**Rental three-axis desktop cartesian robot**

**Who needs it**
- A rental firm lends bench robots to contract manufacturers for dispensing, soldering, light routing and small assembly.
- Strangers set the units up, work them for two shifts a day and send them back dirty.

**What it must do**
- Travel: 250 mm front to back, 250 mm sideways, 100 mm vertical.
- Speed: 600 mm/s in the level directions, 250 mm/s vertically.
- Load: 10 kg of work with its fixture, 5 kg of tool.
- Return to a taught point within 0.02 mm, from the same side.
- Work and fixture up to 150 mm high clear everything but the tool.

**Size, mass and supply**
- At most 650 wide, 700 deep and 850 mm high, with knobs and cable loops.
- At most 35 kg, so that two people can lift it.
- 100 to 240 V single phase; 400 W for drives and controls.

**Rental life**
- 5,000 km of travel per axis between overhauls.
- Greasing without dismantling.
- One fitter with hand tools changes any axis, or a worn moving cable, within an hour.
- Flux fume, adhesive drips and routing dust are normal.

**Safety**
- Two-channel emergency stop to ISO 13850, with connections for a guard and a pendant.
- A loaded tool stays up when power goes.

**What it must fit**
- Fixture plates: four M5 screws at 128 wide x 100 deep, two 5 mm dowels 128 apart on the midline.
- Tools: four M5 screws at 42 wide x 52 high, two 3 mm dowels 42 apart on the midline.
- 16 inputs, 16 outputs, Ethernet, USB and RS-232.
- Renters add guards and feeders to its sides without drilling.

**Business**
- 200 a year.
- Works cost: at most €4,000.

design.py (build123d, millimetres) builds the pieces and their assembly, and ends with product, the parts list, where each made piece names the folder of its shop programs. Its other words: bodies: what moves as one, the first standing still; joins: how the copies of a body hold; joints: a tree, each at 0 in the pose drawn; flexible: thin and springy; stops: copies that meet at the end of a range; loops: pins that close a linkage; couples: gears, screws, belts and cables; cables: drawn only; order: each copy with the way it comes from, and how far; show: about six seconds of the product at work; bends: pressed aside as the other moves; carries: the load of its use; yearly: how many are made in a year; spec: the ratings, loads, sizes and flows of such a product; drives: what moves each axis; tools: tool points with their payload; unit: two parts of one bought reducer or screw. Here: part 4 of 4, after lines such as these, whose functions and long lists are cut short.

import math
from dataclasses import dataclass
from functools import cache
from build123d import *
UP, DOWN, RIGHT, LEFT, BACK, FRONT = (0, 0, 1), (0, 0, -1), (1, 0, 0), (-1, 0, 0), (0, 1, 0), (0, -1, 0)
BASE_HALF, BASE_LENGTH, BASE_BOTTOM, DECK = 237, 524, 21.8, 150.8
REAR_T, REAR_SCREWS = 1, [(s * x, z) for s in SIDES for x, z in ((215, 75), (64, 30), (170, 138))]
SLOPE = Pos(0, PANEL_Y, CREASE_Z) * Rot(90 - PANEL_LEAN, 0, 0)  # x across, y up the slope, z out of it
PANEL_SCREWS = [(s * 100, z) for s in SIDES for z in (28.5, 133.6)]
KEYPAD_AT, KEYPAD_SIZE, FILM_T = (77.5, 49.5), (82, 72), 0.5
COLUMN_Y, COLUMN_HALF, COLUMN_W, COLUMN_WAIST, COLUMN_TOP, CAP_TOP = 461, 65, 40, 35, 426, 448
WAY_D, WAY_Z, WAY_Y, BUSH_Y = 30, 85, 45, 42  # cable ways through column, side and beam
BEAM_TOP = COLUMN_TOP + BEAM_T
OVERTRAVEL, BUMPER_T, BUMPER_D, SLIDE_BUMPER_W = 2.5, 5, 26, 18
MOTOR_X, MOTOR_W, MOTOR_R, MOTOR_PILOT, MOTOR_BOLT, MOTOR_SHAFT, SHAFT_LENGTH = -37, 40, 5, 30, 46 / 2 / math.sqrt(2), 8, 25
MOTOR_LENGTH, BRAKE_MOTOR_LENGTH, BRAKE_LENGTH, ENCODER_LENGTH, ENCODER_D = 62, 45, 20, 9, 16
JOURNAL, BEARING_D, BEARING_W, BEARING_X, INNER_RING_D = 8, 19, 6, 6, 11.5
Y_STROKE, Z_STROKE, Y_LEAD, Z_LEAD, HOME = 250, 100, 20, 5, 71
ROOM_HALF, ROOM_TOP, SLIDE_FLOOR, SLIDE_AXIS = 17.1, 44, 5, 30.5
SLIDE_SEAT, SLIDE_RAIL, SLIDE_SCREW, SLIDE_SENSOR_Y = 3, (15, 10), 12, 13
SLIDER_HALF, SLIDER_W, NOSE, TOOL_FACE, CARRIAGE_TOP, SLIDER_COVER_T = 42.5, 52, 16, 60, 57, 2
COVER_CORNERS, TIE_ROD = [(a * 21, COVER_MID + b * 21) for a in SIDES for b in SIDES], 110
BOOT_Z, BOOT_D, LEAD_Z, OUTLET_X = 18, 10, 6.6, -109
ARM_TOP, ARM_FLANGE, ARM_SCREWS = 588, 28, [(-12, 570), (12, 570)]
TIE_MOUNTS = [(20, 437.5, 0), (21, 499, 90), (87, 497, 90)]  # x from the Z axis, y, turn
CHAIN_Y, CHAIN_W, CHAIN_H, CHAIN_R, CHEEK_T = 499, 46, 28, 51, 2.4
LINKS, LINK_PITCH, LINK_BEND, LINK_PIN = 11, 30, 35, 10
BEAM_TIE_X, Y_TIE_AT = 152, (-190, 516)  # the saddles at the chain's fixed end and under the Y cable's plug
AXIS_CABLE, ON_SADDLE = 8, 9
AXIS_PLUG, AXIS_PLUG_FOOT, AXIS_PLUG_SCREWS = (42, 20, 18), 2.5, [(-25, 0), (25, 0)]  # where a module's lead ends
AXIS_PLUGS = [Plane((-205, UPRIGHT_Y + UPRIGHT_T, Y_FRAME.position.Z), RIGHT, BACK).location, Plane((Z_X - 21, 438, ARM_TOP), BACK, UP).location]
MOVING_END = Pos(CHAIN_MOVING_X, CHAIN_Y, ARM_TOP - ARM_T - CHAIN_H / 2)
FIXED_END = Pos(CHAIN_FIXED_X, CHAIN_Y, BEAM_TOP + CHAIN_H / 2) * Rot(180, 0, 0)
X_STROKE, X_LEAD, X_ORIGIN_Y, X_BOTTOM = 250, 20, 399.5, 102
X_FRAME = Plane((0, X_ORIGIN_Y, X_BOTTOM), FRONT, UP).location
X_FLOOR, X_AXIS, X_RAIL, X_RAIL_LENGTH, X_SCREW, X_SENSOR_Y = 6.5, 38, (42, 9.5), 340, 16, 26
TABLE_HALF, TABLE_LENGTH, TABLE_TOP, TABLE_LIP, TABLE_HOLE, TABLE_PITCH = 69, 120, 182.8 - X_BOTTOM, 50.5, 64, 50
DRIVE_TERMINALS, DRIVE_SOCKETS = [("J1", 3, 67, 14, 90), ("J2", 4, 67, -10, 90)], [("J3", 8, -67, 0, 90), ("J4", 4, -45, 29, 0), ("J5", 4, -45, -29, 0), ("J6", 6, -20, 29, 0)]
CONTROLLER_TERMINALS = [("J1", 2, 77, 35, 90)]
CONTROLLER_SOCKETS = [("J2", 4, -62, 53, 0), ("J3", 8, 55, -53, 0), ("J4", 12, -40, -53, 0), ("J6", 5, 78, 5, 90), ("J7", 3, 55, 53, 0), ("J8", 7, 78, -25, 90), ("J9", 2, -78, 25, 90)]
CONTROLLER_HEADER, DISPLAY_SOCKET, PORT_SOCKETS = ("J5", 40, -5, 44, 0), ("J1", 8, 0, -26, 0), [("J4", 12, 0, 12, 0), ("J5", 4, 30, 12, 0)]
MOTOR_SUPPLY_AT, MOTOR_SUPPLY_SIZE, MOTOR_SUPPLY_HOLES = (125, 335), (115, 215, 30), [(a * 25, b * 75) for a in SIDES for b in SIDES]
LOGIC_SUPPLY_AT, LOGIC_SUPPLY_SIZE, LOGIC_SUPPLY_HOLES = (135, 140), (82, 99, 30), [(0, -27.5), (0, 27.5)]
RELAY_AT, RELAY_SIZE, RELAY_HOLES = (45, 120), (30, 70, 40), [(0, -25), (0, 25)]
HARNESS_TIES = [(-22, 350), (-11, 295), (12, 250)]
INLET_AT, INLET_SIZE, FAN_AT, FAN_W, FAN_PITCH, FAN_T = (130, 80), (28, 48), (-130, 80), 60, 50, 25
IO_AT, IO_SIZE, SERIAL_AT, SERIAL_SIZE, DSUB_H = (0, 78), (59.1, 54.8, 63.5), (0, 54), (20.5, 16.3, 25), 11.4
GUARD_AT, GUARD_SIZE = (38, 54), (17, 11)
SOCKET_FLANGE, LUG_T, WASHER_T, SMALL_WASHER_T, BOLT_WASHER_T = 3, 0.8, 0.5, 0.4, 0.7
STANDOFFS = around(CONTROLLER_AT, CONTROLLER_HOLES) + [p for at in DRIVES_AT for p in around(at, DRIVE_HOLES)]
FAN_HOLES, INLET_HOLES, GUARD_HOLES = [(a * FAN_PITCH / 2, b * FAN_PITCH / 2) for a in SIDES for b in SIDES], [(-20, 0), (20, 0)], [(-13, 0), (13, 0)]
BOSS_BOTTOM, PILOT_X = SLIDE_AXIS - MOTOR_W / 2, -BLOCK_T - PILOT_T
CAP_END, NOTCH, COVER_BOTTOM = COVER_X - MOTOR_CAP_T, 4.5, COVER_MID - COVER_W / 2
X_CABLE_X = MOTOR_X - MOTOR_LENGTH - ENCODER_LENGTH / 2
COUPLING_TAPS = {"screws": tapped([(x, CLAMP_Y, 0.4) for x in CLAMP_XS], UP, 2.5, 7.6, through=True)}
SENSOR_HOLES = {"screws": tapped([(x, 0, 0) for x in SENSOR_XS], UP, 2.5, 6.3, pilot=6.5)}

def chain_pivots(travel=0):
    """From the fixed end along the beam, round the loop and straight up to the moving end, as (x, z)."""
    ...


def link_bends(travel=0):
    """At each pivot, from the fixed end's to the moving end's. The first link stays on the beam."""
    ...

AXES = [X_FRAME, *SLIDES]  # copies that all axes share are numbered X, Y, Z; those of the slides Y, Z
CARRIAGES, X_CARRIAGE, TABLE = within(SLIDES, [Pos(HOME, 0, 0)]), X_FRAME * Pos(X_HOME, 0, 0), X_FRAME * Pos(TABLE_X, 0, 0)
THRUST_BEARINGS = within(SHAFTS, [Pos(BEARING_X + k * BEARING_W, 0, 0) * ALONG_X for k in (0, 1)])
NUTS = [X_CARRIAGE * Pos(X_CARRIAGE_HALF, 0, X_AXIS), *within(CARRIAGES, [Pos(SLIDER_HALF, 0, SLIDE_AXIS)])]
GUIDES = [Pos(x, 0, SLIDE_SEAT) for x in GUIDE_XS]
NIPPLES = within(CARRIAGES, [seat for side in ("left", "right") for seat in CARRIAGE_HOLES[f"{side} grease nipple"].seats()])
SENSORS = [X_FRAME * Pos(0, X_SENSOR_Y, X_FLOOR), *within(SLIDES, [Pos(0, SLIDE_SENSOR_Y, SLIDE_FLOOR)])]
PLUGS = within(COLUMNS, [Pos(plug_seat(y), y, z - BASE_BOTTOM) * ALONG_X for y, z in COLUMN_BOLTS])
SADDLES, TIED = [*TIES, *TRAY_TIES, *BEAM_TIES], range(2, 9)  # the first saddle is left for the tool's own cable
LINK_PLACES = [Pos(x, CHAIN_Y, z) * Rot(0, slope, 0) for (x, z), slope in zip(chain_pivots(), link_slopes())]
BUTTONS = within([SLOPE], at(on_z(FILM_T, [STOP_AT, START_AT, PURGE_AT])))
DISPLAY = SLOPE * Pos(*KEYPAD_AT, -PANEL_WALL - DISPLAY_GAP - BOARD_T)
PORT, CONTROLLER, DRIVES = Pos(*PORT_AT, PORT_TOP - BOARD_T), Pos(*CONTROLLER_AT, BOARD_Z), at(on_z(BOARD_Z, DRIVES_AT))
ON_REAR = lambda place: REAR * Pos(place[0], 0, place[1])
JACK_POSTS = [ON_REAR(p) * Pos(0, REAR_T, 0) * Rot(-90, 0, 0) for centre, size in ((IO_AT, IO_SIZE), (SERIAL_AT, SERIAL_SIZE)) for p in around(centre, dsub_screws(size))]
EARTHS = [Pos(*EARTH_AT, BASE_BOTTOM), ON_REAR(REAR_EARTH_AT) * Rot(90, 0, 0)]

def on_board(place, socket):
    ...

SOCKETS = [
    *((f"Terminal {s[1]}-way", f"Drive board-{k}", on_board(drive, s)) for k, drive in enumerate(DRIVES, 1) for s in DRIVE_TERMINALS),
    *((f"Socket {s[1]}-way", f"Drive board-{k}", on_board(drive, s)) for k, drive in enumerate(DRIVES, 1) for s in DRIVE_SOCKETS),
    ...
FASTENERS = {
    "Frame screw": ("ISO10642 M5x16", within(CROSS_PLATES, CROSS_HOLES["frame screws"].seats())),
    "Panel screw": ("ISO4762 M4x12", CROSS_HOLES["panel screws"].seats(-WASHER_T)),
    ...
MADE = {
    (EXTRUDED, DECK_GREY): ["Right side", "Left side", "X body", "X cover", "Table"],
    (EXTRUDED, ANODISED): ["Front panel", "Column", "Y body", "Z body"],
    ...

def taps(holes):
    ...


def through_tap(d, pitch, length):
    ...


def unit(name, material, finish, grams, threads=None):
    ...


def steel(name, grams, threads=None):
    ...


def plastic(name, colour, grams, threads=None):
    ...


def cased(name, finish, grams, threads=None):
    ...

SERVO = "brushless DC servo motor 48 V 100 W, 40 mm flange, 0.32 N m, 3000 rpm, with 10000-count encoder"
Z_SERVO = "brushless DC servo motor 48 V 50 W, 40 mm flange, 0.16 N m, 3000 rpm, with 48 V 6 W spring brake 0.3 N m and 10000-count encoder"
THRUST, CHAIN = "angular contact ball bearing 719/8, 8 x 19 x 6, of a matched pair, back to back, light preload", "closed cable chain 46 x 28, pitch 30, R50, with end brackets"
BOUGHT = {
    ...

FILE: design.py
    "Y magnet strip": unit("magnetic strip 2 x 1, 392 long", "rubber", "black rubber", 3),
    "Z magnet strip": unit("magnetic strip 2 x 1, 242 long", "rubber", "black rubber", 2),
    "Glide tape": unit("self-adhesive nylon glide tape 18 x 0.1, 32 long", "PA6", "white plastic", 0.07),
    "Thrust bearing inner ring": steel(THRUST, 2.5),
    "Thrust bearing outer ring": steel(THRUST, 4.5),
    "Tail bearing inner ring": {"bought": "BEARING 696"},
    "Tail bearing outer ring": {"bought": "BEARING 696"},
    "Lock nut": unit("all-metal self-locking thin nut M8 x 1", "steel C45", "blackened steel", 3, through_tap(JOURNAL, 1, 4)),
    "Coupling": cased("flexible double-disc coupling 19 x 26 with clamping hubs, bores 8 and 6, 1.5 N m, for 0.12 of offset", "aluminium", 16, taps(COUPLING_TAPS)),
    "Servo stator": cased(SERVO, "black paint", 330),
    "Servo rotor": steel(SERVO, 120),
    "Servo encoder": plastic(SERVO, "black", 7),
    "Z servo stator": cased(Z_SERVO, "black paint", 230),
    "Z servo rotor": steel(Z_SERVO, 95),
    "Z servo brake": steel(Z_SERVO, 130),
    "Z servo encoder": plastic(Z_SERVO, "black", 7),
    "Home sensor": plastic("slot photosensor, 5 mm gap, 9 deep, 5-24 V 15 mA", "black", 3, taps(SENSOR_HOLES)),
    "Tie mount": plastic("cable tie saddle M3", "black", 0.6),
    "Cable tie": plastic("cable tie 2.5 x 100", "black", 0.1) | {"flexible": True},
    "Moving chain end": plastic(CHAIN, "#101010", 14),
    "Fixed chain end": plastic(CHAIN, "#101010", 14),
    "Chain link": plastic(CHAIN, "#1e1e1e", 13),
}
X, Y, Z = range(3)


def copies(name, count, first=1):
    return [f"{name}-{k}" for k in range(first, first + count)]


def share(name, part=0, parts=1):
    """The copies of a screw or pin; or one of so many like shares of them."""
    count = len(FASTENERS[name][1]) // parts
    return copies(name, count, part * count + 1)


def pinned(job, part=0, parts=1):
    """A job's dowels and its diamond pins; or one share of them."""
    dowels = share(f"{job} dowel", part, parts)
    return dowels + [name.replace("dowel", "diamond pin") for name in dowels]


def turned(place, way):
    return [round(v, 4) for v in (Location((0, 0, 0), place.orientation) * Pos(*way)).position]


def step(names, way=None, travel=30):
    return {"put": [names] if isinstance(names, str) else names, **({"from": list(way), "travel": travel} if way else {})}


def screw_in(name, part=0, parts=1, travel=0):
    """Screws go in along their own axes."""
    count = len(FASTENERS[name][1]) // parts
    kind, places = FASTENERS[name]
    return step(share(name, part, parts), turned(places[part * count], UP), travel or float(kind.split("x")[1]) + 2)


def group(name, *steps):
    return {"group": name, "steps": list(steps)}


def bearing(kind, k):
    return [f"{kind} bearing inner ring-{k}", f"{kind} bearing outer ring-{k}"]


MOTORS = [[f"Servo {part}-{k}" for part in ("stator", "rotor", "encoder")] for k in (1, 2)] + [[f"Z servo {part}-1" for part in ("stator", "rotor", "encoder", "brake")]]
BUMPER_NAMES = [copies("X bumper", 2), copies("Slide bumper", 2), copies("Slide bumper", 2, 3)]
MOTOR_BLOCKS, TAIL_BLOCKS = ["X motor block-1", *copies("Slide motor block", 2)], ["X end plate-1", *copies("Slide end plate", 2)]
CARRIAGE_NAMES = ["X carriage-1", *copies("Slide carriage", 2)]
GUIDE_NAMES = [["X guide block-1"], *(copies(f"{a} guide block", len(GUIDES)) for a in "YZ")]


def axis_steps(axis):
    """A slide's core goes into its body from the end, and the bearings follow; the X core is lowered onto its pins with the bearings on it.
    The ball nut's screws are drawn tight once the bearings are in place. Coupling and motor come last."""
    a, k, frame = "XYZ"[axis], axis + 1, AXES[axis]
    ahead, behind, above = turned(frame, RIGHT), turned(frame, LEFT), turned(frame, UP)
    screws = lambda on_table, on_slide, travel=0: screw_in(on_table, travel=travel) if axis == X else screw_in(on_slide, axis - 1, 2, travel)
    core = [step([f"{a} rail-1", *GUIDE_NAMES[axis]]), step(CARRIAGE_NAMES[axis], above), screws("X guide screw", "Guide screw", 40), step([f"{a} ball screw-1", f"{a} ball nut-1"], ahead, 400)]
    core += [screws("X nut screw", "Nut screw"), step(f"Sensor flag-{k}", behind), screw_in("Flag screw", axis, 3)]
    support = [step(MOTOR_BLOCKS[axis]), step(bearing("Thrust", 2 * k - 1), ahead), step(bearing("Thrust", 2 * k), ahead), step(f"Retainer-{k}", ahead), screw_in("Retainer screw", axis, 3), step(BUMPER_NAMES[axis][0], ahead)]
    tail = [step(TAIL_BLOCKS[axis]), step(bearing("Tail", k), behind), step(BUMPER_NAMES[axis][1], behind)]
    fit_support = lambda *screwed: [group(f"{a} support", *support), step(f"@{a} support", behind, 160), *screwed, step(f"Bearing spacer-{k}", behind, 50), step(f"Lock nut-{k}", behind, 50)]
    fit_tail = lambda: [group(f"{a} tail", *tail), step(f"@{a} tail", ahead, 50)]
    sensor = [step(f"Home sensor-{k}", above if axis == X else behind, 60), screws("X sensor screw", "Sensor screw")]
    if axis == X:
        core += [step(pinned("Table"), above), step("Table-1", above), screw_in("Table screw"), *fit_support(), *fit_tail()]
        fitting = [step(pinned("X bearing"), above), group("X core", *core), step("@X core", above, 80), screw_in("X block screw"), screw_in("X end plate screw"), screw_in("X rail screw"), *sensor]
    else:
        core += [step(f"Glide tape-{axis}", above), *(step(f"Grease nipple-{n}", turned(NIPPLES[n - 1], UP)) for n in (2 * axis - 1, 2 * axis))]
        support.append(step(pinned("Motor block", axis - 1, 2), ahead))
        tail.insert(1, step(pinned("End plate", axis - 1, 2), behind))
        fitting = [step(copies(f"{a} magnet strip", 2), above), group(f"{a} core", *core), step(f"@{a} core", ahead, 450), screw_in(f"{a} rail screw"), *sensor]
        fitting += [*fit_support(screw_in("Motor block screw", axis - 1, 2)), *fit_tail(), screw_in("End plate screw", axis - 1, 2)]
    return [
        step(f"{a} body-1"), *fitting,
        group(f"{a} coupling", step(f"Coupling-{k}"), screw_in("Coupling screw", axis, 3)), step(f"@{a} coupling", behind, 50),
        step(MOTORS[axis], behind, 100), screw_in("Motor screw", axis, 3),
    ]


def slide_steps(axis):
    """A slide's strip and covers."""
    a, half, frame = "XYZ"[axis], axis - 1, AXES[axis]
    behind, above = turned(frame, LEFT), turned(frame, UP)
    back, end = ("Cap grommet-1", "Blind grommet-1") if axis == Y else ("Blind grommet-2", "Cable boot-1")
    return group(
        f"{a} module", *axis_steps(axis),
        step(f"{a} sealing strip-1", above), step(copies("Strip clamp", 2, 2 * half + 1), above), screw_in("Strip screw", half, 2),
        step(f"Slider cover-{axis}", above), screw_in("Slider cover screw", half, 2),
        step(f"Motor cover-{axis}", behind, 110), step(f"Motor cap-{axis}", behind), step(copies("Tie rod", 4, 4 * half + 1), behind, TIE_ROD + 2), screw_in("Module earth screw", half, 2),
        step(back, turned(frame, DOWN)), step(end, behind),
    )


def earth_steps(k, outside, inside):
    return [step(f"Earth stud-{k}", outside), *(step(f"Earth {part}-{k}", inside) for part in ("lug", "washer", "nut"))]


def socket_copies(board_name):
    seen, found = {}, []
    for kind, owner, _ in SOCKETS:
        seen[kind] = seen.get(kind, 0) + 1
        found += [f"{kind}-{seen[kind]}"] * (owner == board_name)
    return found


OUT, IN = turned(SLOPE, UP), turned(SLOPE, DOWN)
TRAY_BOARDS = ["Controller board-1", *copies("Drive board", 3)]
DISPLAY_PARTS, PORT_PARTS = ["Display-1", *copies("Key", 2), *copies("Lamp", 2)], ["USB socket-1", "Network socket-1", "Pendant socket-1"]
# The robot is built on a stand. Each cable is laid, with its plugs, before its ties and before the caps that it passes; no step lists them
# The tray comes last: all leads are plugged and tied while it lies 150 below its place, as they are for service.
ORDER = [
    group("X module", *axis_steps(X), step("Cable bush-1", DOWN)), step("@X module"),
    step("Cross plate-1", FRONT), step("Cross plate-2", BACK),
    group("right side", step("Right side-1"), step("Cable bush-2", LEFT, 130)), step("@right side", RIGHT, 140),
    group("left side", step("Left side-1"), step("Cable bush-3", RIGHT, 130)), step("@left side", LEFT, 140),
    screw_in("Frame screw", 0, 2), screw_in("Frame screw", 1, 2),
    step("X cover-1", FRONT, 520), step("X cap-1", FRONT), step("X cap-2", BACK), screw_in("X cap screw"),
    group(
        "panel", step("Front panel-1"),
        group("ports", step("Port board-1"), step(PORT_PARTS + socket_copies("Port board-1"), UP), step(copies("Port pillar", 2), DOWN), screw_in("Port screw")),
        {"put": ["@ports"], "path": [[0, 12.5, 0], [0, 0, 12], [0, 60, 0]]}, screw_in("Port pillar screw"),
        group("display", step("Display board-1"), step(DISPLAY_PARTS, OUT), step(socket_copies("Display board-1"), IN), step(copies("Display pillar", 4), OUT), screw_in("Display screw")),
        step("@display", IN, 60), screw_in("Display pillar screw"),
        step("Overlay-1", OUT), step("Keypad-1", OUT), step("Display window-1", OUT),
        step(["Stop switch-1", "Stop knob-1"], OUT, 50), step(["Start switch-1", "Start button-1"], OUT, 40), step(["Purge switch-1", "Purge button-1"], OUT, 40), step(copies("Button nut", 3), IN, 45),
    ),
    step("@panel", FRONT, 40), step(copies("Panel washer", len(PANEL_SCREWS)), BACK), screw_in("Panel screw"),
    step("Right corner cap-1", FRONT), screw_in("Corner screw", 0, 2), step("Left corner cap-1", FRONT), screw_in("Corner screw", 1, 2),
    group(
        "back", step("Rear panel-1"), *earth_steps(2, BACK, FRONT), step(["Mains inlet-1", "Guard terminal-1"], BACK, 60), screw_in("Rear socket screw"), step(copies("Rear socket nut", 4), FRONT, 60),
        step(["IO socket-1", "Serial socket-1", "Fan-1"], FRONT), step(copies("Jack post", len(JACK_POSTS)), BACK), screw_in("Fan screw"), step(copies("Fan nut", len(FAN_HOLES)), FRONT),
    ),
    step(copies("Deck panel", 2), BACK, BASE_LENGTH + 10), screw_in("Deck screw"), step("@back", BACK, 60), step(copies("Rear panel washer", len(REAR_SCREWS)), BACK), screw_in("Rear panel screw"),
    *(s for k, way in enumerate((RIGHT, LEFT)) for s in (
        group(f"column {k + 1}", step(f"Column-{k + 1}"), step(f"Column foot plate-{k + 1}", DOWN), screw_in("Foot plate screw", k, 2), step(share("Beam dowel", k, 2), UP)),
        step(pinned("Column", k, 2), way), step(f"@column {k + 1}", way), step(copies("Column washer", 2, 2 * k + 1), way, 45),
        *(screw_in(f"{row} column bolt", k, 2, 65) for row in ("Lower", "Upper")), step(copies("Hole plug", 5, 5 * k + 1), way))),
    group(
        "bridge", step("Beam-1"), step(pinned("Upright"), UP), step("Upright-1", UP), screw_in("Upright screw"),
        step(pinned("Y mounting"), FRONT), step("Axis plug-1", BACK), screw_in("Axis plug screw", 0, 2),
    ),
    step("@bridge", UP), step(copies("Beam washer", len(share("Beam bolt"))), UP), screw_in("Beam bolt"),
    *(s for k, way in enumerate((RIGHT, LEFT)) for s in (
        step(f"Handle-{k + 1}", way), screw_in("Handle screw", k, 2, 60),
        step(copies("Handle spacer", 2, 2 * k + 1), way, 45), step(f"Handle-{k + 3}", way), screw_in("Long handle screw", k, 2, 100))),
    step("Left column cap-1", UP), screw_in("Column cap screw", 1, 2),
    slide_steps(Y), step("@Y module", FRONT), screw_in("Y mounting screw"),
    group("Z plate", step("Z plate-1"), step(pinned("Z plate"), BACK), step(pinned("Z mounting"), FRONT)), step("@Z plate", FRONT), screw_in("Z plate screw"),
    slide_steps(Z), step("@Z module", FRONT), screw_in("Z mounting screw"),
    group("arm", step("Cable arm-1"), step([*copies("Tie mount", 3), "Axis plug-2"], UP), screw_in("Tie screw"), screw_in("Axis plug screw", 1, 2)), step("@arm", BACK),
    step(copies("Arm washer", len(ARM_SCREWS)), BACK), screw_in("Arm screw"),
    group("chain", step("Fixed chain end-1"), *(step(link) | {"in_place": "opened"} for link in [*copies("Chain link", LINKS), "Moving chain end-1"])),
    step("@chain", BACK, 70), screw_in("Moving end screw"), screw_in("Fixed end screw"),
    step(copies("Tie mount", 2, 7), UP), screw_in("Beam tie screw"), step(copies("Cable tie", 2) + copies("Cable tie", 2, 6)) | {"in_place": "tied"},
    step("Right column cap-1", UP), screw_in("Column cap screw", 0, 2),
    group(
        "electrics", step("Tray-1"), step(copies("Standoff", len(STANDOFFS)), DOWN), *earth_steps(1, DOWN, UP),
        step(["Motor supply-1", "Logic supply-1", "Safety relay-1"], UP), step(copies("Supply washer", len(MOTOR_SUPPLY_HOLES)) + copies("Unit washer", len(LOGIC_SUPPLY_HOLES)), DOWN),
        screw_in("Supply screw"), screw_in("Unit screw"), screw_in("Relay screw"),
        step(copies("Tie mount", 3, 4), UP), screw_in("Tray tie screw"), step(copies("Tray tie nut", 3), DOWN),
        *(s for name in TRAY_BOARDS for s in (group(name[:-2] + name[-1], step(name), step(socket_copies(name), UP)), step(f"@{name[:-2]}{name[-1]}", UP))), screw_in("Board screw"),
        step(copies("Cable tie", 3, 3)) | {"in_place": "tied"},
    ),
    step("@electrics", DOWN, 150), step(copies("Tray washer", 8), DOWN), screw_in("Tray screw"), step(copies("Foot", 4), DOWN),
]


def turning(axis):
    k = axis + 1
    return [f"{'XYZ'[axis]} ball screw-1", *copies("Thrust bearing inner ring", 2, 2 * k - 1), f"Tail bearing inner ring-{k}", f"Bearing spacer-{k}", f"Lock nut-{k}", f"Coupling-{k}", *share("Coupling screw", axis, 3), MOTORS[axis][1]]


def sliding(axis):
    a = "XYZ"[axis]
    common = [CARRIAGE_NAMES[axis], *GUIDE_NAMES[axis], f"{a} ball nut-1", f"Sensor flag-{axis + 1}", *share("Flag screw", axis, 3)]
    if axis == X:
        return [*common, "Table-1", *pinned("Table"), *(c for job in ("X guide screw", "X nut screw", "Table screw") for c in share(job))]
    return [*common, f"Slider cover-{axis}", f"Glide tape-{axis}", *copies("Grease nipple", 2, 2 * axis - 1), *(c for job in ("Guide screw", "Nut screw", "Slider cover screw") for c in share(job, axis - 1, 2))]


def placed_by(steps):
    return [c for s in steps for c in (placed_by(s["steps"]) if "group" in s else s["put"]) if not c.startswith("@")]


Z_HOUSING = [c for c in placed_by([slide_steps(Z)]) if c not in turning(Z) + sliding(Z)]
Z_MOUNT = ["Z plate-1", "Cable arm-1", "Moving chain end-1", "Axis plug-2", *share("Axis plug screw", 1, 2), *copies("Tie mount", 3), *copies("Cable tie", 2), *copies("Arm washer", len(ARM_SCREWS))]
Z_MOUNT += [*pinned("Z plate"), *pinned("Z mounting"), *(c for job in ("Tie screw", "Z plate screw", "Z mounting screw", "Arm screw", "Moving end screw") for c in share(job))]
PIN_HOLDERS = {
    "Column": ["Right side-1", "Left side-1"], "Upright": ["Beam-1"], "Y mounting": ["Upright-1"], "Z mounting": ["Z plate-1"], "Z plate": ["Z plate-1"],
    "Table": ["X carriage-1"], "X bearing": ["X body-1"], "Motor block": MOTOR_BLOCKS[1:], "End plate": TAIL_BLOCKS[1:],
}
JOINS = [
    *([ring, TAIL_BLOCKS[k], "glue"] for k, ring in enumerate(copies("Tail bearing outer ring", 3))),
    *([f"Coupling-{k + 1}", shaft, "clamp"] for k, a in enumerate("XYZ") for shaft in (f"{a} ball screw-1", MOTORS[k][1])),
    *([bumper, seat, "glue"] for k in (X, Y, Z) for bumper, seat in zip(BUMPER_NAMES[k], (f"Retainer-{k + 1}", TAIL_BLOCKS[k]))),
    *([strip, f"{a} body-1", "glue"] for a in "YZ" for strip in copies(f"{a} magnet strip", 2)),
    *([pin, seat, "press"] for job, seats in PIN_HOLDERS.items() for k, seat in enumerate(seats) for pin in pinned(job, k, len(seats))),
    *([f"Beam dowel-{k}", f"Column-{k}", "press"] for k in (1, 2)),
    *([plug, f"Column-{k // 5 + 1}", "press"] for k, plug in enumerate(copies("Hole plug", len(PLUGS)))),
    *([bush, wall, "press"] for bush, wall in zip(copies("Cable bush", 3), ("X body-1", "Right side-1", "Left side-1"))),
    # Standoffs and studs are self-clinching; their knurled heads are drawn plain
    *([post, "Tray-1", "press"] for post in [*copies("Standoff", len(STANDOFFS)), "Earth stud-1"]), ["Earth stud-2", "Rear panel-1", "press"],
    *([f"Glide tape-{k}", f"Slide carriage-{k}", "glue"] for k in (1, 2)),
    *([f"Cable tie-{k}", f"Tie mount-{saddle}", "tie"] for k, saddle in enumerate(TIED, 1)),
    *([socket, name, "solder"] for name in [*TRAY_BOARDS, "Display board-1", "Port board-1"] for socket in socket_copies(name)),
    *([part, "Display board-1", "solder"] for part in DISPLAY_PARTS),
    *([part, "Port board-1", "solder"] for part in PORT_PARTS),
    ["Overlay-1", "Front panel-1", "glue"], ["Keypad-1", "Overlay-1", "glue"], ["Display window-1", "Front panel-1", "glue"],
    ["Cap grommet-1", "Motor cap-1", "snap"], ["Cable boot-1", "Motor cap-2", "snap"],
    *([f"Blind grommet-{k}", f"Motor cap-{k}", "snap"] for k in (1, 2)),
]
MOVERS, CARRIERS = ["table", "cross slide", "tool slide"], ["frame", "frame", "cross slide"]
STROKES, LEADS, SPEEDS, TORQUES = [X_STROKE, Y_STROKE, Z_STROKE], [X_LEAD, Y_LEAD, Z_LEAD], [600, 600, 250], [0.32, 0.32, 0.16]
WAYS = [BACK, RIGHT, DOWN]
THRUSTS = [round(torque * 2 * math.pi * 0.9 / lead * 1000) for torque, lead in zip(TORQUES, LEADS)]
# The chain's bodies from end to end; both ends carry links, and they meet at one pivot.
# The first link is hinged like the rest, but lifts by under a degree, and counts as frame
CHAIN_BODIES, CLOSING_PIVOT, FREE_PIVOTS = ["frame", "frame", *(f"link {k}" for k in range(2, LINKS + 1)), "cross slide"], 8, (3, 6)
PIVOTS = [(x, CHAIN_Y, z) for x, z in chain_pivots()]
HINGED = [k for k in range(1, LINKS + 1) if k != CLOSING_PIVOT]


def chain_hinge(k):
    on, moves = CHAIN_BODIES[k : k + 2][:: 1 if k < CLOSING_PIVOT else -1]
    bend, play = link_bends()[k], 0.5 * (1 < k < LINKS)
    return {"name": f"pivot {k}", "type": "hinge", "on": on, "moves": moves, "at": PIVOTS[k], "axis": BACK if k < CLOSING_PIVOT else FRONT, "range": [-bend - play, LINK_BEND - bend], "limp": True}


def traverse(start, end, seconds):
    """A straight move in X and Y. The chain rolls with it; two of its pivots close the loop by themselves."""
    count, moves = math.ceil(abs(end[1] - start[1]) / 12.5), []
    for step in range(1, count + 1):
        x, y = (round(a + (b - a) * step / count, 2) for a, b in zip(start, end))
        pivots = {f"pivot {k}": round(link_bends(y)[k] - link_bends()[k], 3) for k in HINGED if k not in FREE_PIVOTS}
        moves.append({"move": {"X": x, "Y": y, **pivots}, "seconds": round(seconds / count, 3), "steady": True})
    return moves


# ---------------------------------------------------------------- cables
CABLE_BEND = 3.2


def spot(place, x=0, y=0, z=0):
    return tuple((place * Pos(x, y, z)).position)


def run(d, corners, body="frame"):
    """A cable's points from corner to corner, each corner rounded."""
    corners = [Vector(c) for c in corners]
    ways = [(b - a).normalized() for a, b in zip(corners, corners[1:])]
    points = [(corners[0], ways[0])]
    for corner, a, b in zip(corners[1:], ways, ways[1:]):
        cut = CABLE_BEND * d * math.tan(math.radians(a.get_angle(b)) / 2)
        points += [(corner - a * cut, a), (corner + b * cut, b)]
    return [[body, *([round(v, 3) for v in vector] for vector in point)] for point in [*points, (corners[-1], ways[-1])]]


def cable(d, colour, *corners, body="frame"):
    return {"d": d, "finish": f"{colour} rubber", "through": run(d, corners, body)}


def rise(terminal, height):
    return [terminal, (*terminal[:2], height)]


def fall(height, terminal):
    return rise(terminal, height)[::-1]


def plug(place, listed, ref, along=0):
    socket = next(s for s in listed if s[0] == ref)
    return spot(on_board(place, socket), along, 0, 18 if socket in DRIVE_TERMINALS + CONTROLLER_TERMINALS else 14 if socket == CONTROLLER_HEADER else 10)


def on_drive(axis, ref):
    return plug(DRIVES[axis], DRIVE_TERMINALS + DRIVE_SOCKETS, ref)


def on_controller(ref, along=0):
    return plug(CONTROLLER, [*CONTROLLER_TERMINALS, *CONTROLLER_SOCKETS, CONTROLLER_HEADER], ref, along)


def on_strip(place, size, x):
    return place[0] + x, place[1] + size[1] / 2 - 6, BASE_BOTTOM + size[2] - 12


def behind(place, depth, onward=20):
    return [spot(place, z=-depth), spot(place, z=-depth - onward)]


def into_saddle(axis):
    """An axis cable comes down to its saddle on the tray, where its jacket ends."""
    (x, y), z = HARNESS_TIES[axis], BASE_BOTTOM + ON_SADDLE
    return [(x, y + 75, CROSSINGS[axis]), (x, y + 30, z), (x, y - 5, z)]


def tail(axis, d, ref, height):
    x, y, z = into_saddle(axis)[-1]
    return cable(d, "grey", (x, y, z), (x, y - 14, z), (x, y - 14, height), *fall(height, on_drive(axis, ref)))


def down_column(side, axis):
    """From the beam's slot to the tray."""
    x, top, low, z = side * (BASE_HALF + 21), COLUMN_Y + WAY_Y, COLUMN_Y + BUSH_Y, BEAM_TOP + 0.5
    saddle = into_saddle(axis)
    return [(side * 225, top, z), (x, top, z), (x, top, COLUMN_TOP - 40), (x, low, WAY_Z + 60), (x, low, WAY_Z), (side * 200, low, WAY_Z), (side * 200, *saddle[0][1:]), *saddle]


def at_plug(axis, end):
    return spot(AXIS_PLUGS[axis - 1], end * AXIS_PLUG[0] / 2, 0, ON_SADDLE)


def module_leads(axis):
    """A module's own lead, from its outlet to the axis plug; and its cores under the cap, to stator, encoder, brake and sensor."""
    on, body, end = lambda *p: spot(AXES[axis], *p), CARRIERS[axis], at_plug(axis, -1)
    back = MOTOR_X - (MOTOR_LENGTH if axis == Y else BRAKE_MOTOR_LENGTH + BRAKE_LENGTH)
    encoder = on(back - ENCODER_LENGTH / 2, 0, SLIDE_AXIS - ENCODER_D / 2)
    if axis == Y:
        start = on(OUTLET_X, 0, COVER_BOTTOM + 3)
        lead, cores = [(start[0], *end[1:])], [(2.5, on(OUTLET_X, 0, 15), on(back, 0, 15))]
    else:
        start, top = on(CAP_END + 3.5, 0, BOOT_Z), on(CAP_END - 42, 0, BOOT_Z)
        lead = [top, (end[0], 420, top[2]), (end[0], 387, end[2])]
        cores = [(2.5, on(back - 2, 0, 7.5), on(back + BRAKE_LENGTH + 4, 0, 7.5), on(back + BRAKE_LENGTH + 12, 0, BOSS_BOTTOM)), (2, on(back, 0, BOOT_Z - 2))]
    cores += [(2.5, encoder), (2, on(back + 4, SLIDE_SENSOR_Y, LEAD_Z), on(2, SLIDE_SENSOR_Y, LEAD_Z))]
    return [cable(AXIS_CABLE, "grey", start, *lead, end, body=body), *(cable(d, "grey", start, *way, body=body) for d, *way in cores)]


def y_cable():
    """From its plug on the upright, round a loop, over a saddle and down the left column."""
    (x, y, z), saddle = at_plug(Y, 1), (Y_TIE_AT[1], BEAM_TOP + ON_SADDLE)
    return cable(AXIS_CABLE, "grey", (x, y, z), (x + 27, y, z), (x + 27, *saddle), (Y_TIE_AT[0] - 10, *saddle), *down_column(-1, Y))


def z_cable():
    """From its plug over the arm's saddles, through the chain and down the right column."""
    x, y, level = at_plug(Z, 1)
    arm = [(x, y, level), (x, CHAIN_Y, level), (34, TIE_MOUNTS[2][1], level)]
    bight = [(34, CHAIN_Y, level - 53), (-4, CHAIN_Y, level - 53), (-34, CHAIN_Y, MOVING_END.position.Z), spot(MOVING_END, 2)]
    links = [[body, [round(v, 3) for v in spot(place, -LINK_PITCH / 2)], turned(place, RIGHT)] for body, place in zip(CHAIN_BODIES[1:], LINK_PLACES)]
    saddle = [(BEAM_TIE_X + way, CHAIN_Y, BEAM_TOP + ON_SADDLE) for way in (-14, 30)]
    fixed = run(AXIS_CABLE, [spot(FIXED_END, 10), spot(FIXED_END, 38), *saddle, *down_column(1, Z)])
    return {"d": AXIS_CABLE, "finish": "grey rubber", "through": run(AXIS_CABLE, arm + bight, "cross slide") + links[::-1] + fixed}


def looped(start, reach, end):
    """A level hairpin of slack, forward from start and back over end."""
    x, y, z = start
    return [start, (x, y - reach, z), (end[0], y - reach, z), *fall(z, end)]


MOTOR_SUPPLY, LOGIC_SUPPLY, RELAY = (MOTOR_SUPPLY_AT, MOTOR_SUPPLY_SIZE), (LOGIC_SUPPLY_AT, LOGIC_SUPPLY_SIZE), (RELAY_AT, RELAY_SIZE)
INLET, CROSSINGS = ON_REAR(INLET_AT), (68, WAY_Z, 92)
ON_RELAY = lambda x, y: (RELAY_AT[0] + x, RELAY_AT[1] + y, BASE_BOTTOM + RELAY_SIZE[2])

# Rails
#   Mains, 100-240 V, 5 A fuse: inlet with switch and filter to both supplies, in sleeved wires that end under the terminal covers.
#   Earth: inlet to the tray's stud, and from there to both supplies and to the rear panel's stud. Toothed washers bond supplies to tray, tray to sides,
#   the cross plates to front and rear panel, sides to columns and columns to beam. Decks, cross plates and beam are countersunk after anodising,
#   so that their screws join bare metal to masked threads in sides, X body and upright.
#   48 V, 7.3 A: motor supply, the safety relay's first path, J1.1 of each drive board, its 5 A fuse and its precharge resistor.
#   Each motor takes 2.6 A (Z 1.3 A), and three times that at its peak; the controller limits the sum, and a drive trips at 13 A.
#   48 V SAFE, 0.2 A: the relay's second path to J1.3, with no capacitor on it. It feeds the Z brake and each drive's two relays.
#   24 V, 2.1 A: logic supply to the controller's J1; on over the bus (J2, and J5 and J4 of the drives), and to fan and relay.
#   5 V and 3.3 V: converters on the controller and on each drive board.
# Loads
#   Motor: the three half bridges of its drive board, J2. Encoder, 5 V: J3. Home sensor, 5 V, and the Z brake, SAFE: J6.
#   All go by the axis cable, on Y and Z through an axis plug, but the X sensor has its own lead.
#   Stop: each of the relay's two channels runs through the stop button, the guard terminal and, by the port board's J5, the pendant's
#   stop (or the bridging plug that comes with the robot). When one opens, SAFE is dead at once, whatever the processors do: the brake
#   falls in, the gate drivers lose their supply, and the windings are shorted, which halts X and Y within 25 mm.
#   Reset: the start button's second contact; the controller reads the relay by J6, and can only refuse it.
#   Start and purge buttons: J8. Fan: J9. Display board: J3. Port board: J4. 16 inputs and 16 outputs: J5. RS-232: J7.
# Each lead from the frame to the tray has the slack to lower the tray by 150.
# A cable of several cores is drawn as one, and the lugs on one stud as one lug
CABLES = [
    cable(AXIS_CABLE, "grey", spot(X_FRAME, X_CABLE_X, 0, X_AXIS - ENCODER_D / 2), *((x, y, CROSSINGS[X]) for x, y in ((0, X_ORIGIN_Y - X_CABLE_X), (-110, 485), (-110, 425))), *into_saddle(X)),
    cable(2.5, "grey", spot(X_FRAME, X_CABLE_X, 0, 10), spot(X_FRAME, MOTOR_X - MOTOR_LENGTH, 0, 24)),
    *module_leads(Y), y_cable(), *module_leads(Z), z_cable(),
    *(tail(axis, *end) for axis in (X, Y, Z) for end in ((3.5, "J2", 64), (3, "J3", 59))),
    *(tail(axis, 2.5, "J6", 54) for axis in (Y, Z)),
    cable(2, "grey", spot(SENSORS[X], 2, 0, 6), *(spot(X_FRAME, X_CABLE_X + 7, y, z) for y, z in ((X_SENSOR_Y, X_FLOOR + 6), (0, X_FLOOR + 6), (0, -10))), (-20, 380, X_BOTTOM - 10), *fall(X_BOTTOM - 10, on_drive(X, "J6"))),
    *(cable(2.5, colour, *looped(spot(INLET, x, -50, z), 110, on_strip(*MOTOR_SUPPLY, x + 30))) for colour, x, z in (("brown", 7, -16), ("blue", -3, -10))),
    *(cable(2.5, colour, *rise(on_strip(*MOTOR_SUPPLY, x + 30), 57), *fall(57, on_strip(*LOGIC_SUPPLY, x + 20))) for colour, x in (("brown", 7), ("blue", -3), ("green", -13))),
    cable(2.5, "green", *looped(spot(INLET, -8, -50, -20), 90, spot(EARTHS[0], 4, 0, LUG_T))),
    cable(2.5, "green", *rise(spot(EARTHS[0], 0, -4, LUG_T), 57), *fall(57, on_strip(*MOTOR_SUPPLY, 17))),
    cable(2.5, "green", spot(EARTHS[1], -4, 0, LUG_T), spot(EARTHS[1], -4, 0, 25), *looped((84, 490, 74), 80, spot(EARTHS[0], -4, 0, LUG_T))),
    *(cable(3, colour, *rise(on_strip(*MOTOR_SUPPLY, x - 40), 66), *fall(66, on_strip(*RELAY, x / 2 + 6))) for colour, x in (("red", 4), ("black", -4))),
    *(cable(4, "red", *rise(on_strip(*RELAY, -4 * axis), 97 - 5 * axis), *fall(97 - 5 * axis, on_drive(axis, "J1"))) for axis in (X, Y, Z)),
    cable(4, "red", *rise(on_strip(*LOGIC_SUPPLY, -25), 76), (30, 180, 76), *fall(76, on_controller("J1"))),
    cable(3, "grey", *rise(on_controller("J6"), 75), *fall(75, ON_RELAY(0, 0))),
    cable(3.5, "yellow", *behind(BUTTONS[0], 42, 12), (-45, 40, 80), (-45, 90, 80), *fall(80, ON_RELAY(-6, -28))),
    cable(3, "yellow", *rise(plug(PORT, PORT_SOCKETS, "J5"), 70), (-80, 20, 70), (-80, 110, 86), *fall(86, ON_RELAY(-6, -16))),
    cable(3, "yellow", spot(ON_REAR(GUARD_AT), 0, -11), (GUARD_AT[0], 470, GUARD_AT[1]), (62, 380, 78), (30, 280, 78), (62, 200, 78), *fall(78, ON_RELAY(6, 14))),
    cable(2.5, "yellow", *behind(BUTTONS[1] * Pos(-4, 0), 30, 14), (150, 30, 92), (150, 130, 92), *fall(92, ON_RELAY(6, -22))),
    *(cable(2.5, "grey", *behind(button, 30, 14), (150, 30, 58 + 20 * k), (150, 75, 58 + 20 * k), *fall(58 + 20 * k, on_controller("J8", 10 * k - 5))) for k, button in enumerate(BUTTONS[:0:-1])),
    cable(4, "grey", *behind(DISPLAY * Pos(*DISPLAY_SOCKET[2:4]), 10, 12), (KEYPAD_AT[0], 20, 66), (KEYPAD_AT[0], 70, 66), *fall(66, on_controller("J3"))),
    cable(5, "grey", *rise(plug(PORT, PORT_SOCKETS, "J4"), 70), (-97.5, 120, 70), (-135, 120, 70), *fall(70, on_controller("J4"))),
    *(cable(3, "grey", *rise(a, 53), *fall(53, b)) for a, b in ((on_controller("J2"), on_drive(Z, "J5")), (on_drive(Z, "J4"), on_drive(Y, "J5")), (on_drive(Y, "J4"), on_drive(X, "J5")))),
    cable(7, "grey", spot(ON_REAR(IO_AT), 20, -12), (20, 450, IO_AT[1]), (50, 400, IO_AT[1] - 8), (24, 190, IO_AT[1]), *fall(IO_AT[1], on_controller("J5"))),
    cable(3, "grey", spot(ON_REAR(SERIAL_AT), 0, -12), (0, 480, SERIAL_AT[1]), (55, 420, SERIAL_AT[1]), (55, 200, SERIAL_AT[1]), *fall(SERIAL_AT[1], on_controller("J7"))),
    cable(2.5, "black", spot(ON_REAR(FAN_AT), -29, -FAN_T, -15), spot(ON_REAR(FAN_AT), -29, -40, -15), (-215, 460, FAN_AT[1] - 15), (-215, 130, FAN_AT[1] - 15), *fall(FAN_AT[1] - 15, on_controller("J9"))),
]

product = {
    "name": "Three-axis desktop robot 250 x 250 x 100",
    "yearly": 200,
    "pieces": {
        **{name: {"folder": name.lower().replace(" ", "_"), "material": material, "finish": finish, **({"flexible": True} if "sealing" in name else {})} for (material, finish), names in MADE.items() for name in names},
        **BOUGHT,
        **{job: {"bought": name, **({} if name.startswith(("ISO4762", "ISO2338")) else {"finish": "zinc steel"})} for job, (name, _) in FASTENERS.items()},
    },
    "bodies": {
        "frame": [], "table": sliding(X), "cross slide": sliding(Y) + Z_MOUNT + Z_HOUSING, "tool slide": sliding(Z),
        **{f"{a} screw": turning(k) for k, a in enumerate("XYZ")},
        **{f"link {k}": [f"Chain link-{k}"] for k in range(2, LINKS + 1)},
    },
    "joins": JOINS,
    "joints": [
        *({"name": a, "type": "slide", "on": CARRIERS[k], "moves": MOVERS[k], "at": list(NUTS[k].position), "axis": WAYS[k], "range": [-OVERTRAVEL, STROKES[k] + OVERTRAVEL]} for k, a in enumerate("XYZ")),
        *({"name": f"{a} screw", "type": "hinge", "on": CARRIERS[k], "moves": f"{a} screw", "at": list(THRUST_BEARINGS[2 * k + 1].position), "axis": WAYS[k]} for k, a in enumerate("XYZ")),
        *map(chain_hinge, sorted(HINGED, key=lambda k: -abs(k - CLOSING_PIVOT))),
    ],
    "loops": [{"between": CHAIN_BODIES[CLOSING_PIVOT : CLOSING_PIVOT + 2], "at": PIVOTS[CLOSING_PIVOT], "axis": BACK}],
    "stops": [
        *({"joint": a, "at": STROKES[k] + OVERTRAVEL if k == X else -OVERTRAVEL, "between": [CARRIAGE_NAMES[k], BUMPER_NAMES[k][0]]} for k, a in enumerate("XYZ")),
        *({"joint": a, "at": -OVERTRAVEL if k == X else STROKES[k] + OVERTRAVEL, "between": [f"{a} ball nut-1", BUMPER_NAMES[k][1]]} for k, a in enumerate("XYZ")),
    ],
    "couples": [{"follows": f"{a} screw", "drive": a, "ratio": -360 / LEADS[k], "between": [f"{a} ball screw-1", f"{a} ball nut-1"], "unit": True} for k, a in enumerate("XYZ")],
    "drives": [{"joint": a, "by": MOTORS[k][:2], "rated": THRUSTS[k], "peak": 3 * THRUSTS[k], "speed": SPEEDS[k], "brake": k == Z} for k, a in enumerate("XYZ")],
    "tools": [
        {"on": "Slide carriage-2", "at": list((CARRIAGES[1] * Pos(0, 0, TOOL_FACE)).position), "payload_kg": 5},
        {"on": "Table-1", "at": list((TABLE * Pos(0, 0, TABLE_TOP)).position), "payload_kg": 10},
    ],
    "bends": [[f"{a} sealing strip-1", f"{piece}-{k}"] for k, a in enumerate("YZ", 1) for piece in ("Slide carriage", "Slider cover")],
    "cables": CABLES,
    "order": ORDER,
    "carries": [{"on": ["Table-1"], "newtons": 100}, {"on": ["Slide carriage-2"], "newtons": 50}],
    "show": [
        *traverse((0, 0), (200, 60), 0.9),
        {"move": {"Z": 100}, "seconds": 0.7},
        *traverse((200, 60), (200, 130), 0.6),
        {"move": {"X": 250}, "seconds": 0.5},
        *traverse((250, 130), (250, 60), 0.6),
        {"move": {"X": 200}, "seconds": 0.5},
        {"move": {"Z": 0}, "seconds": 0.6},
        *traverse((200, 60), (100, 250), 0.8),
        *traverse((100, 250), (0, 0), 1),
    ],
    "spec": {"size": [644, 597.3, None], "grams": 32300, "volts": 230, "watts": 400},
}
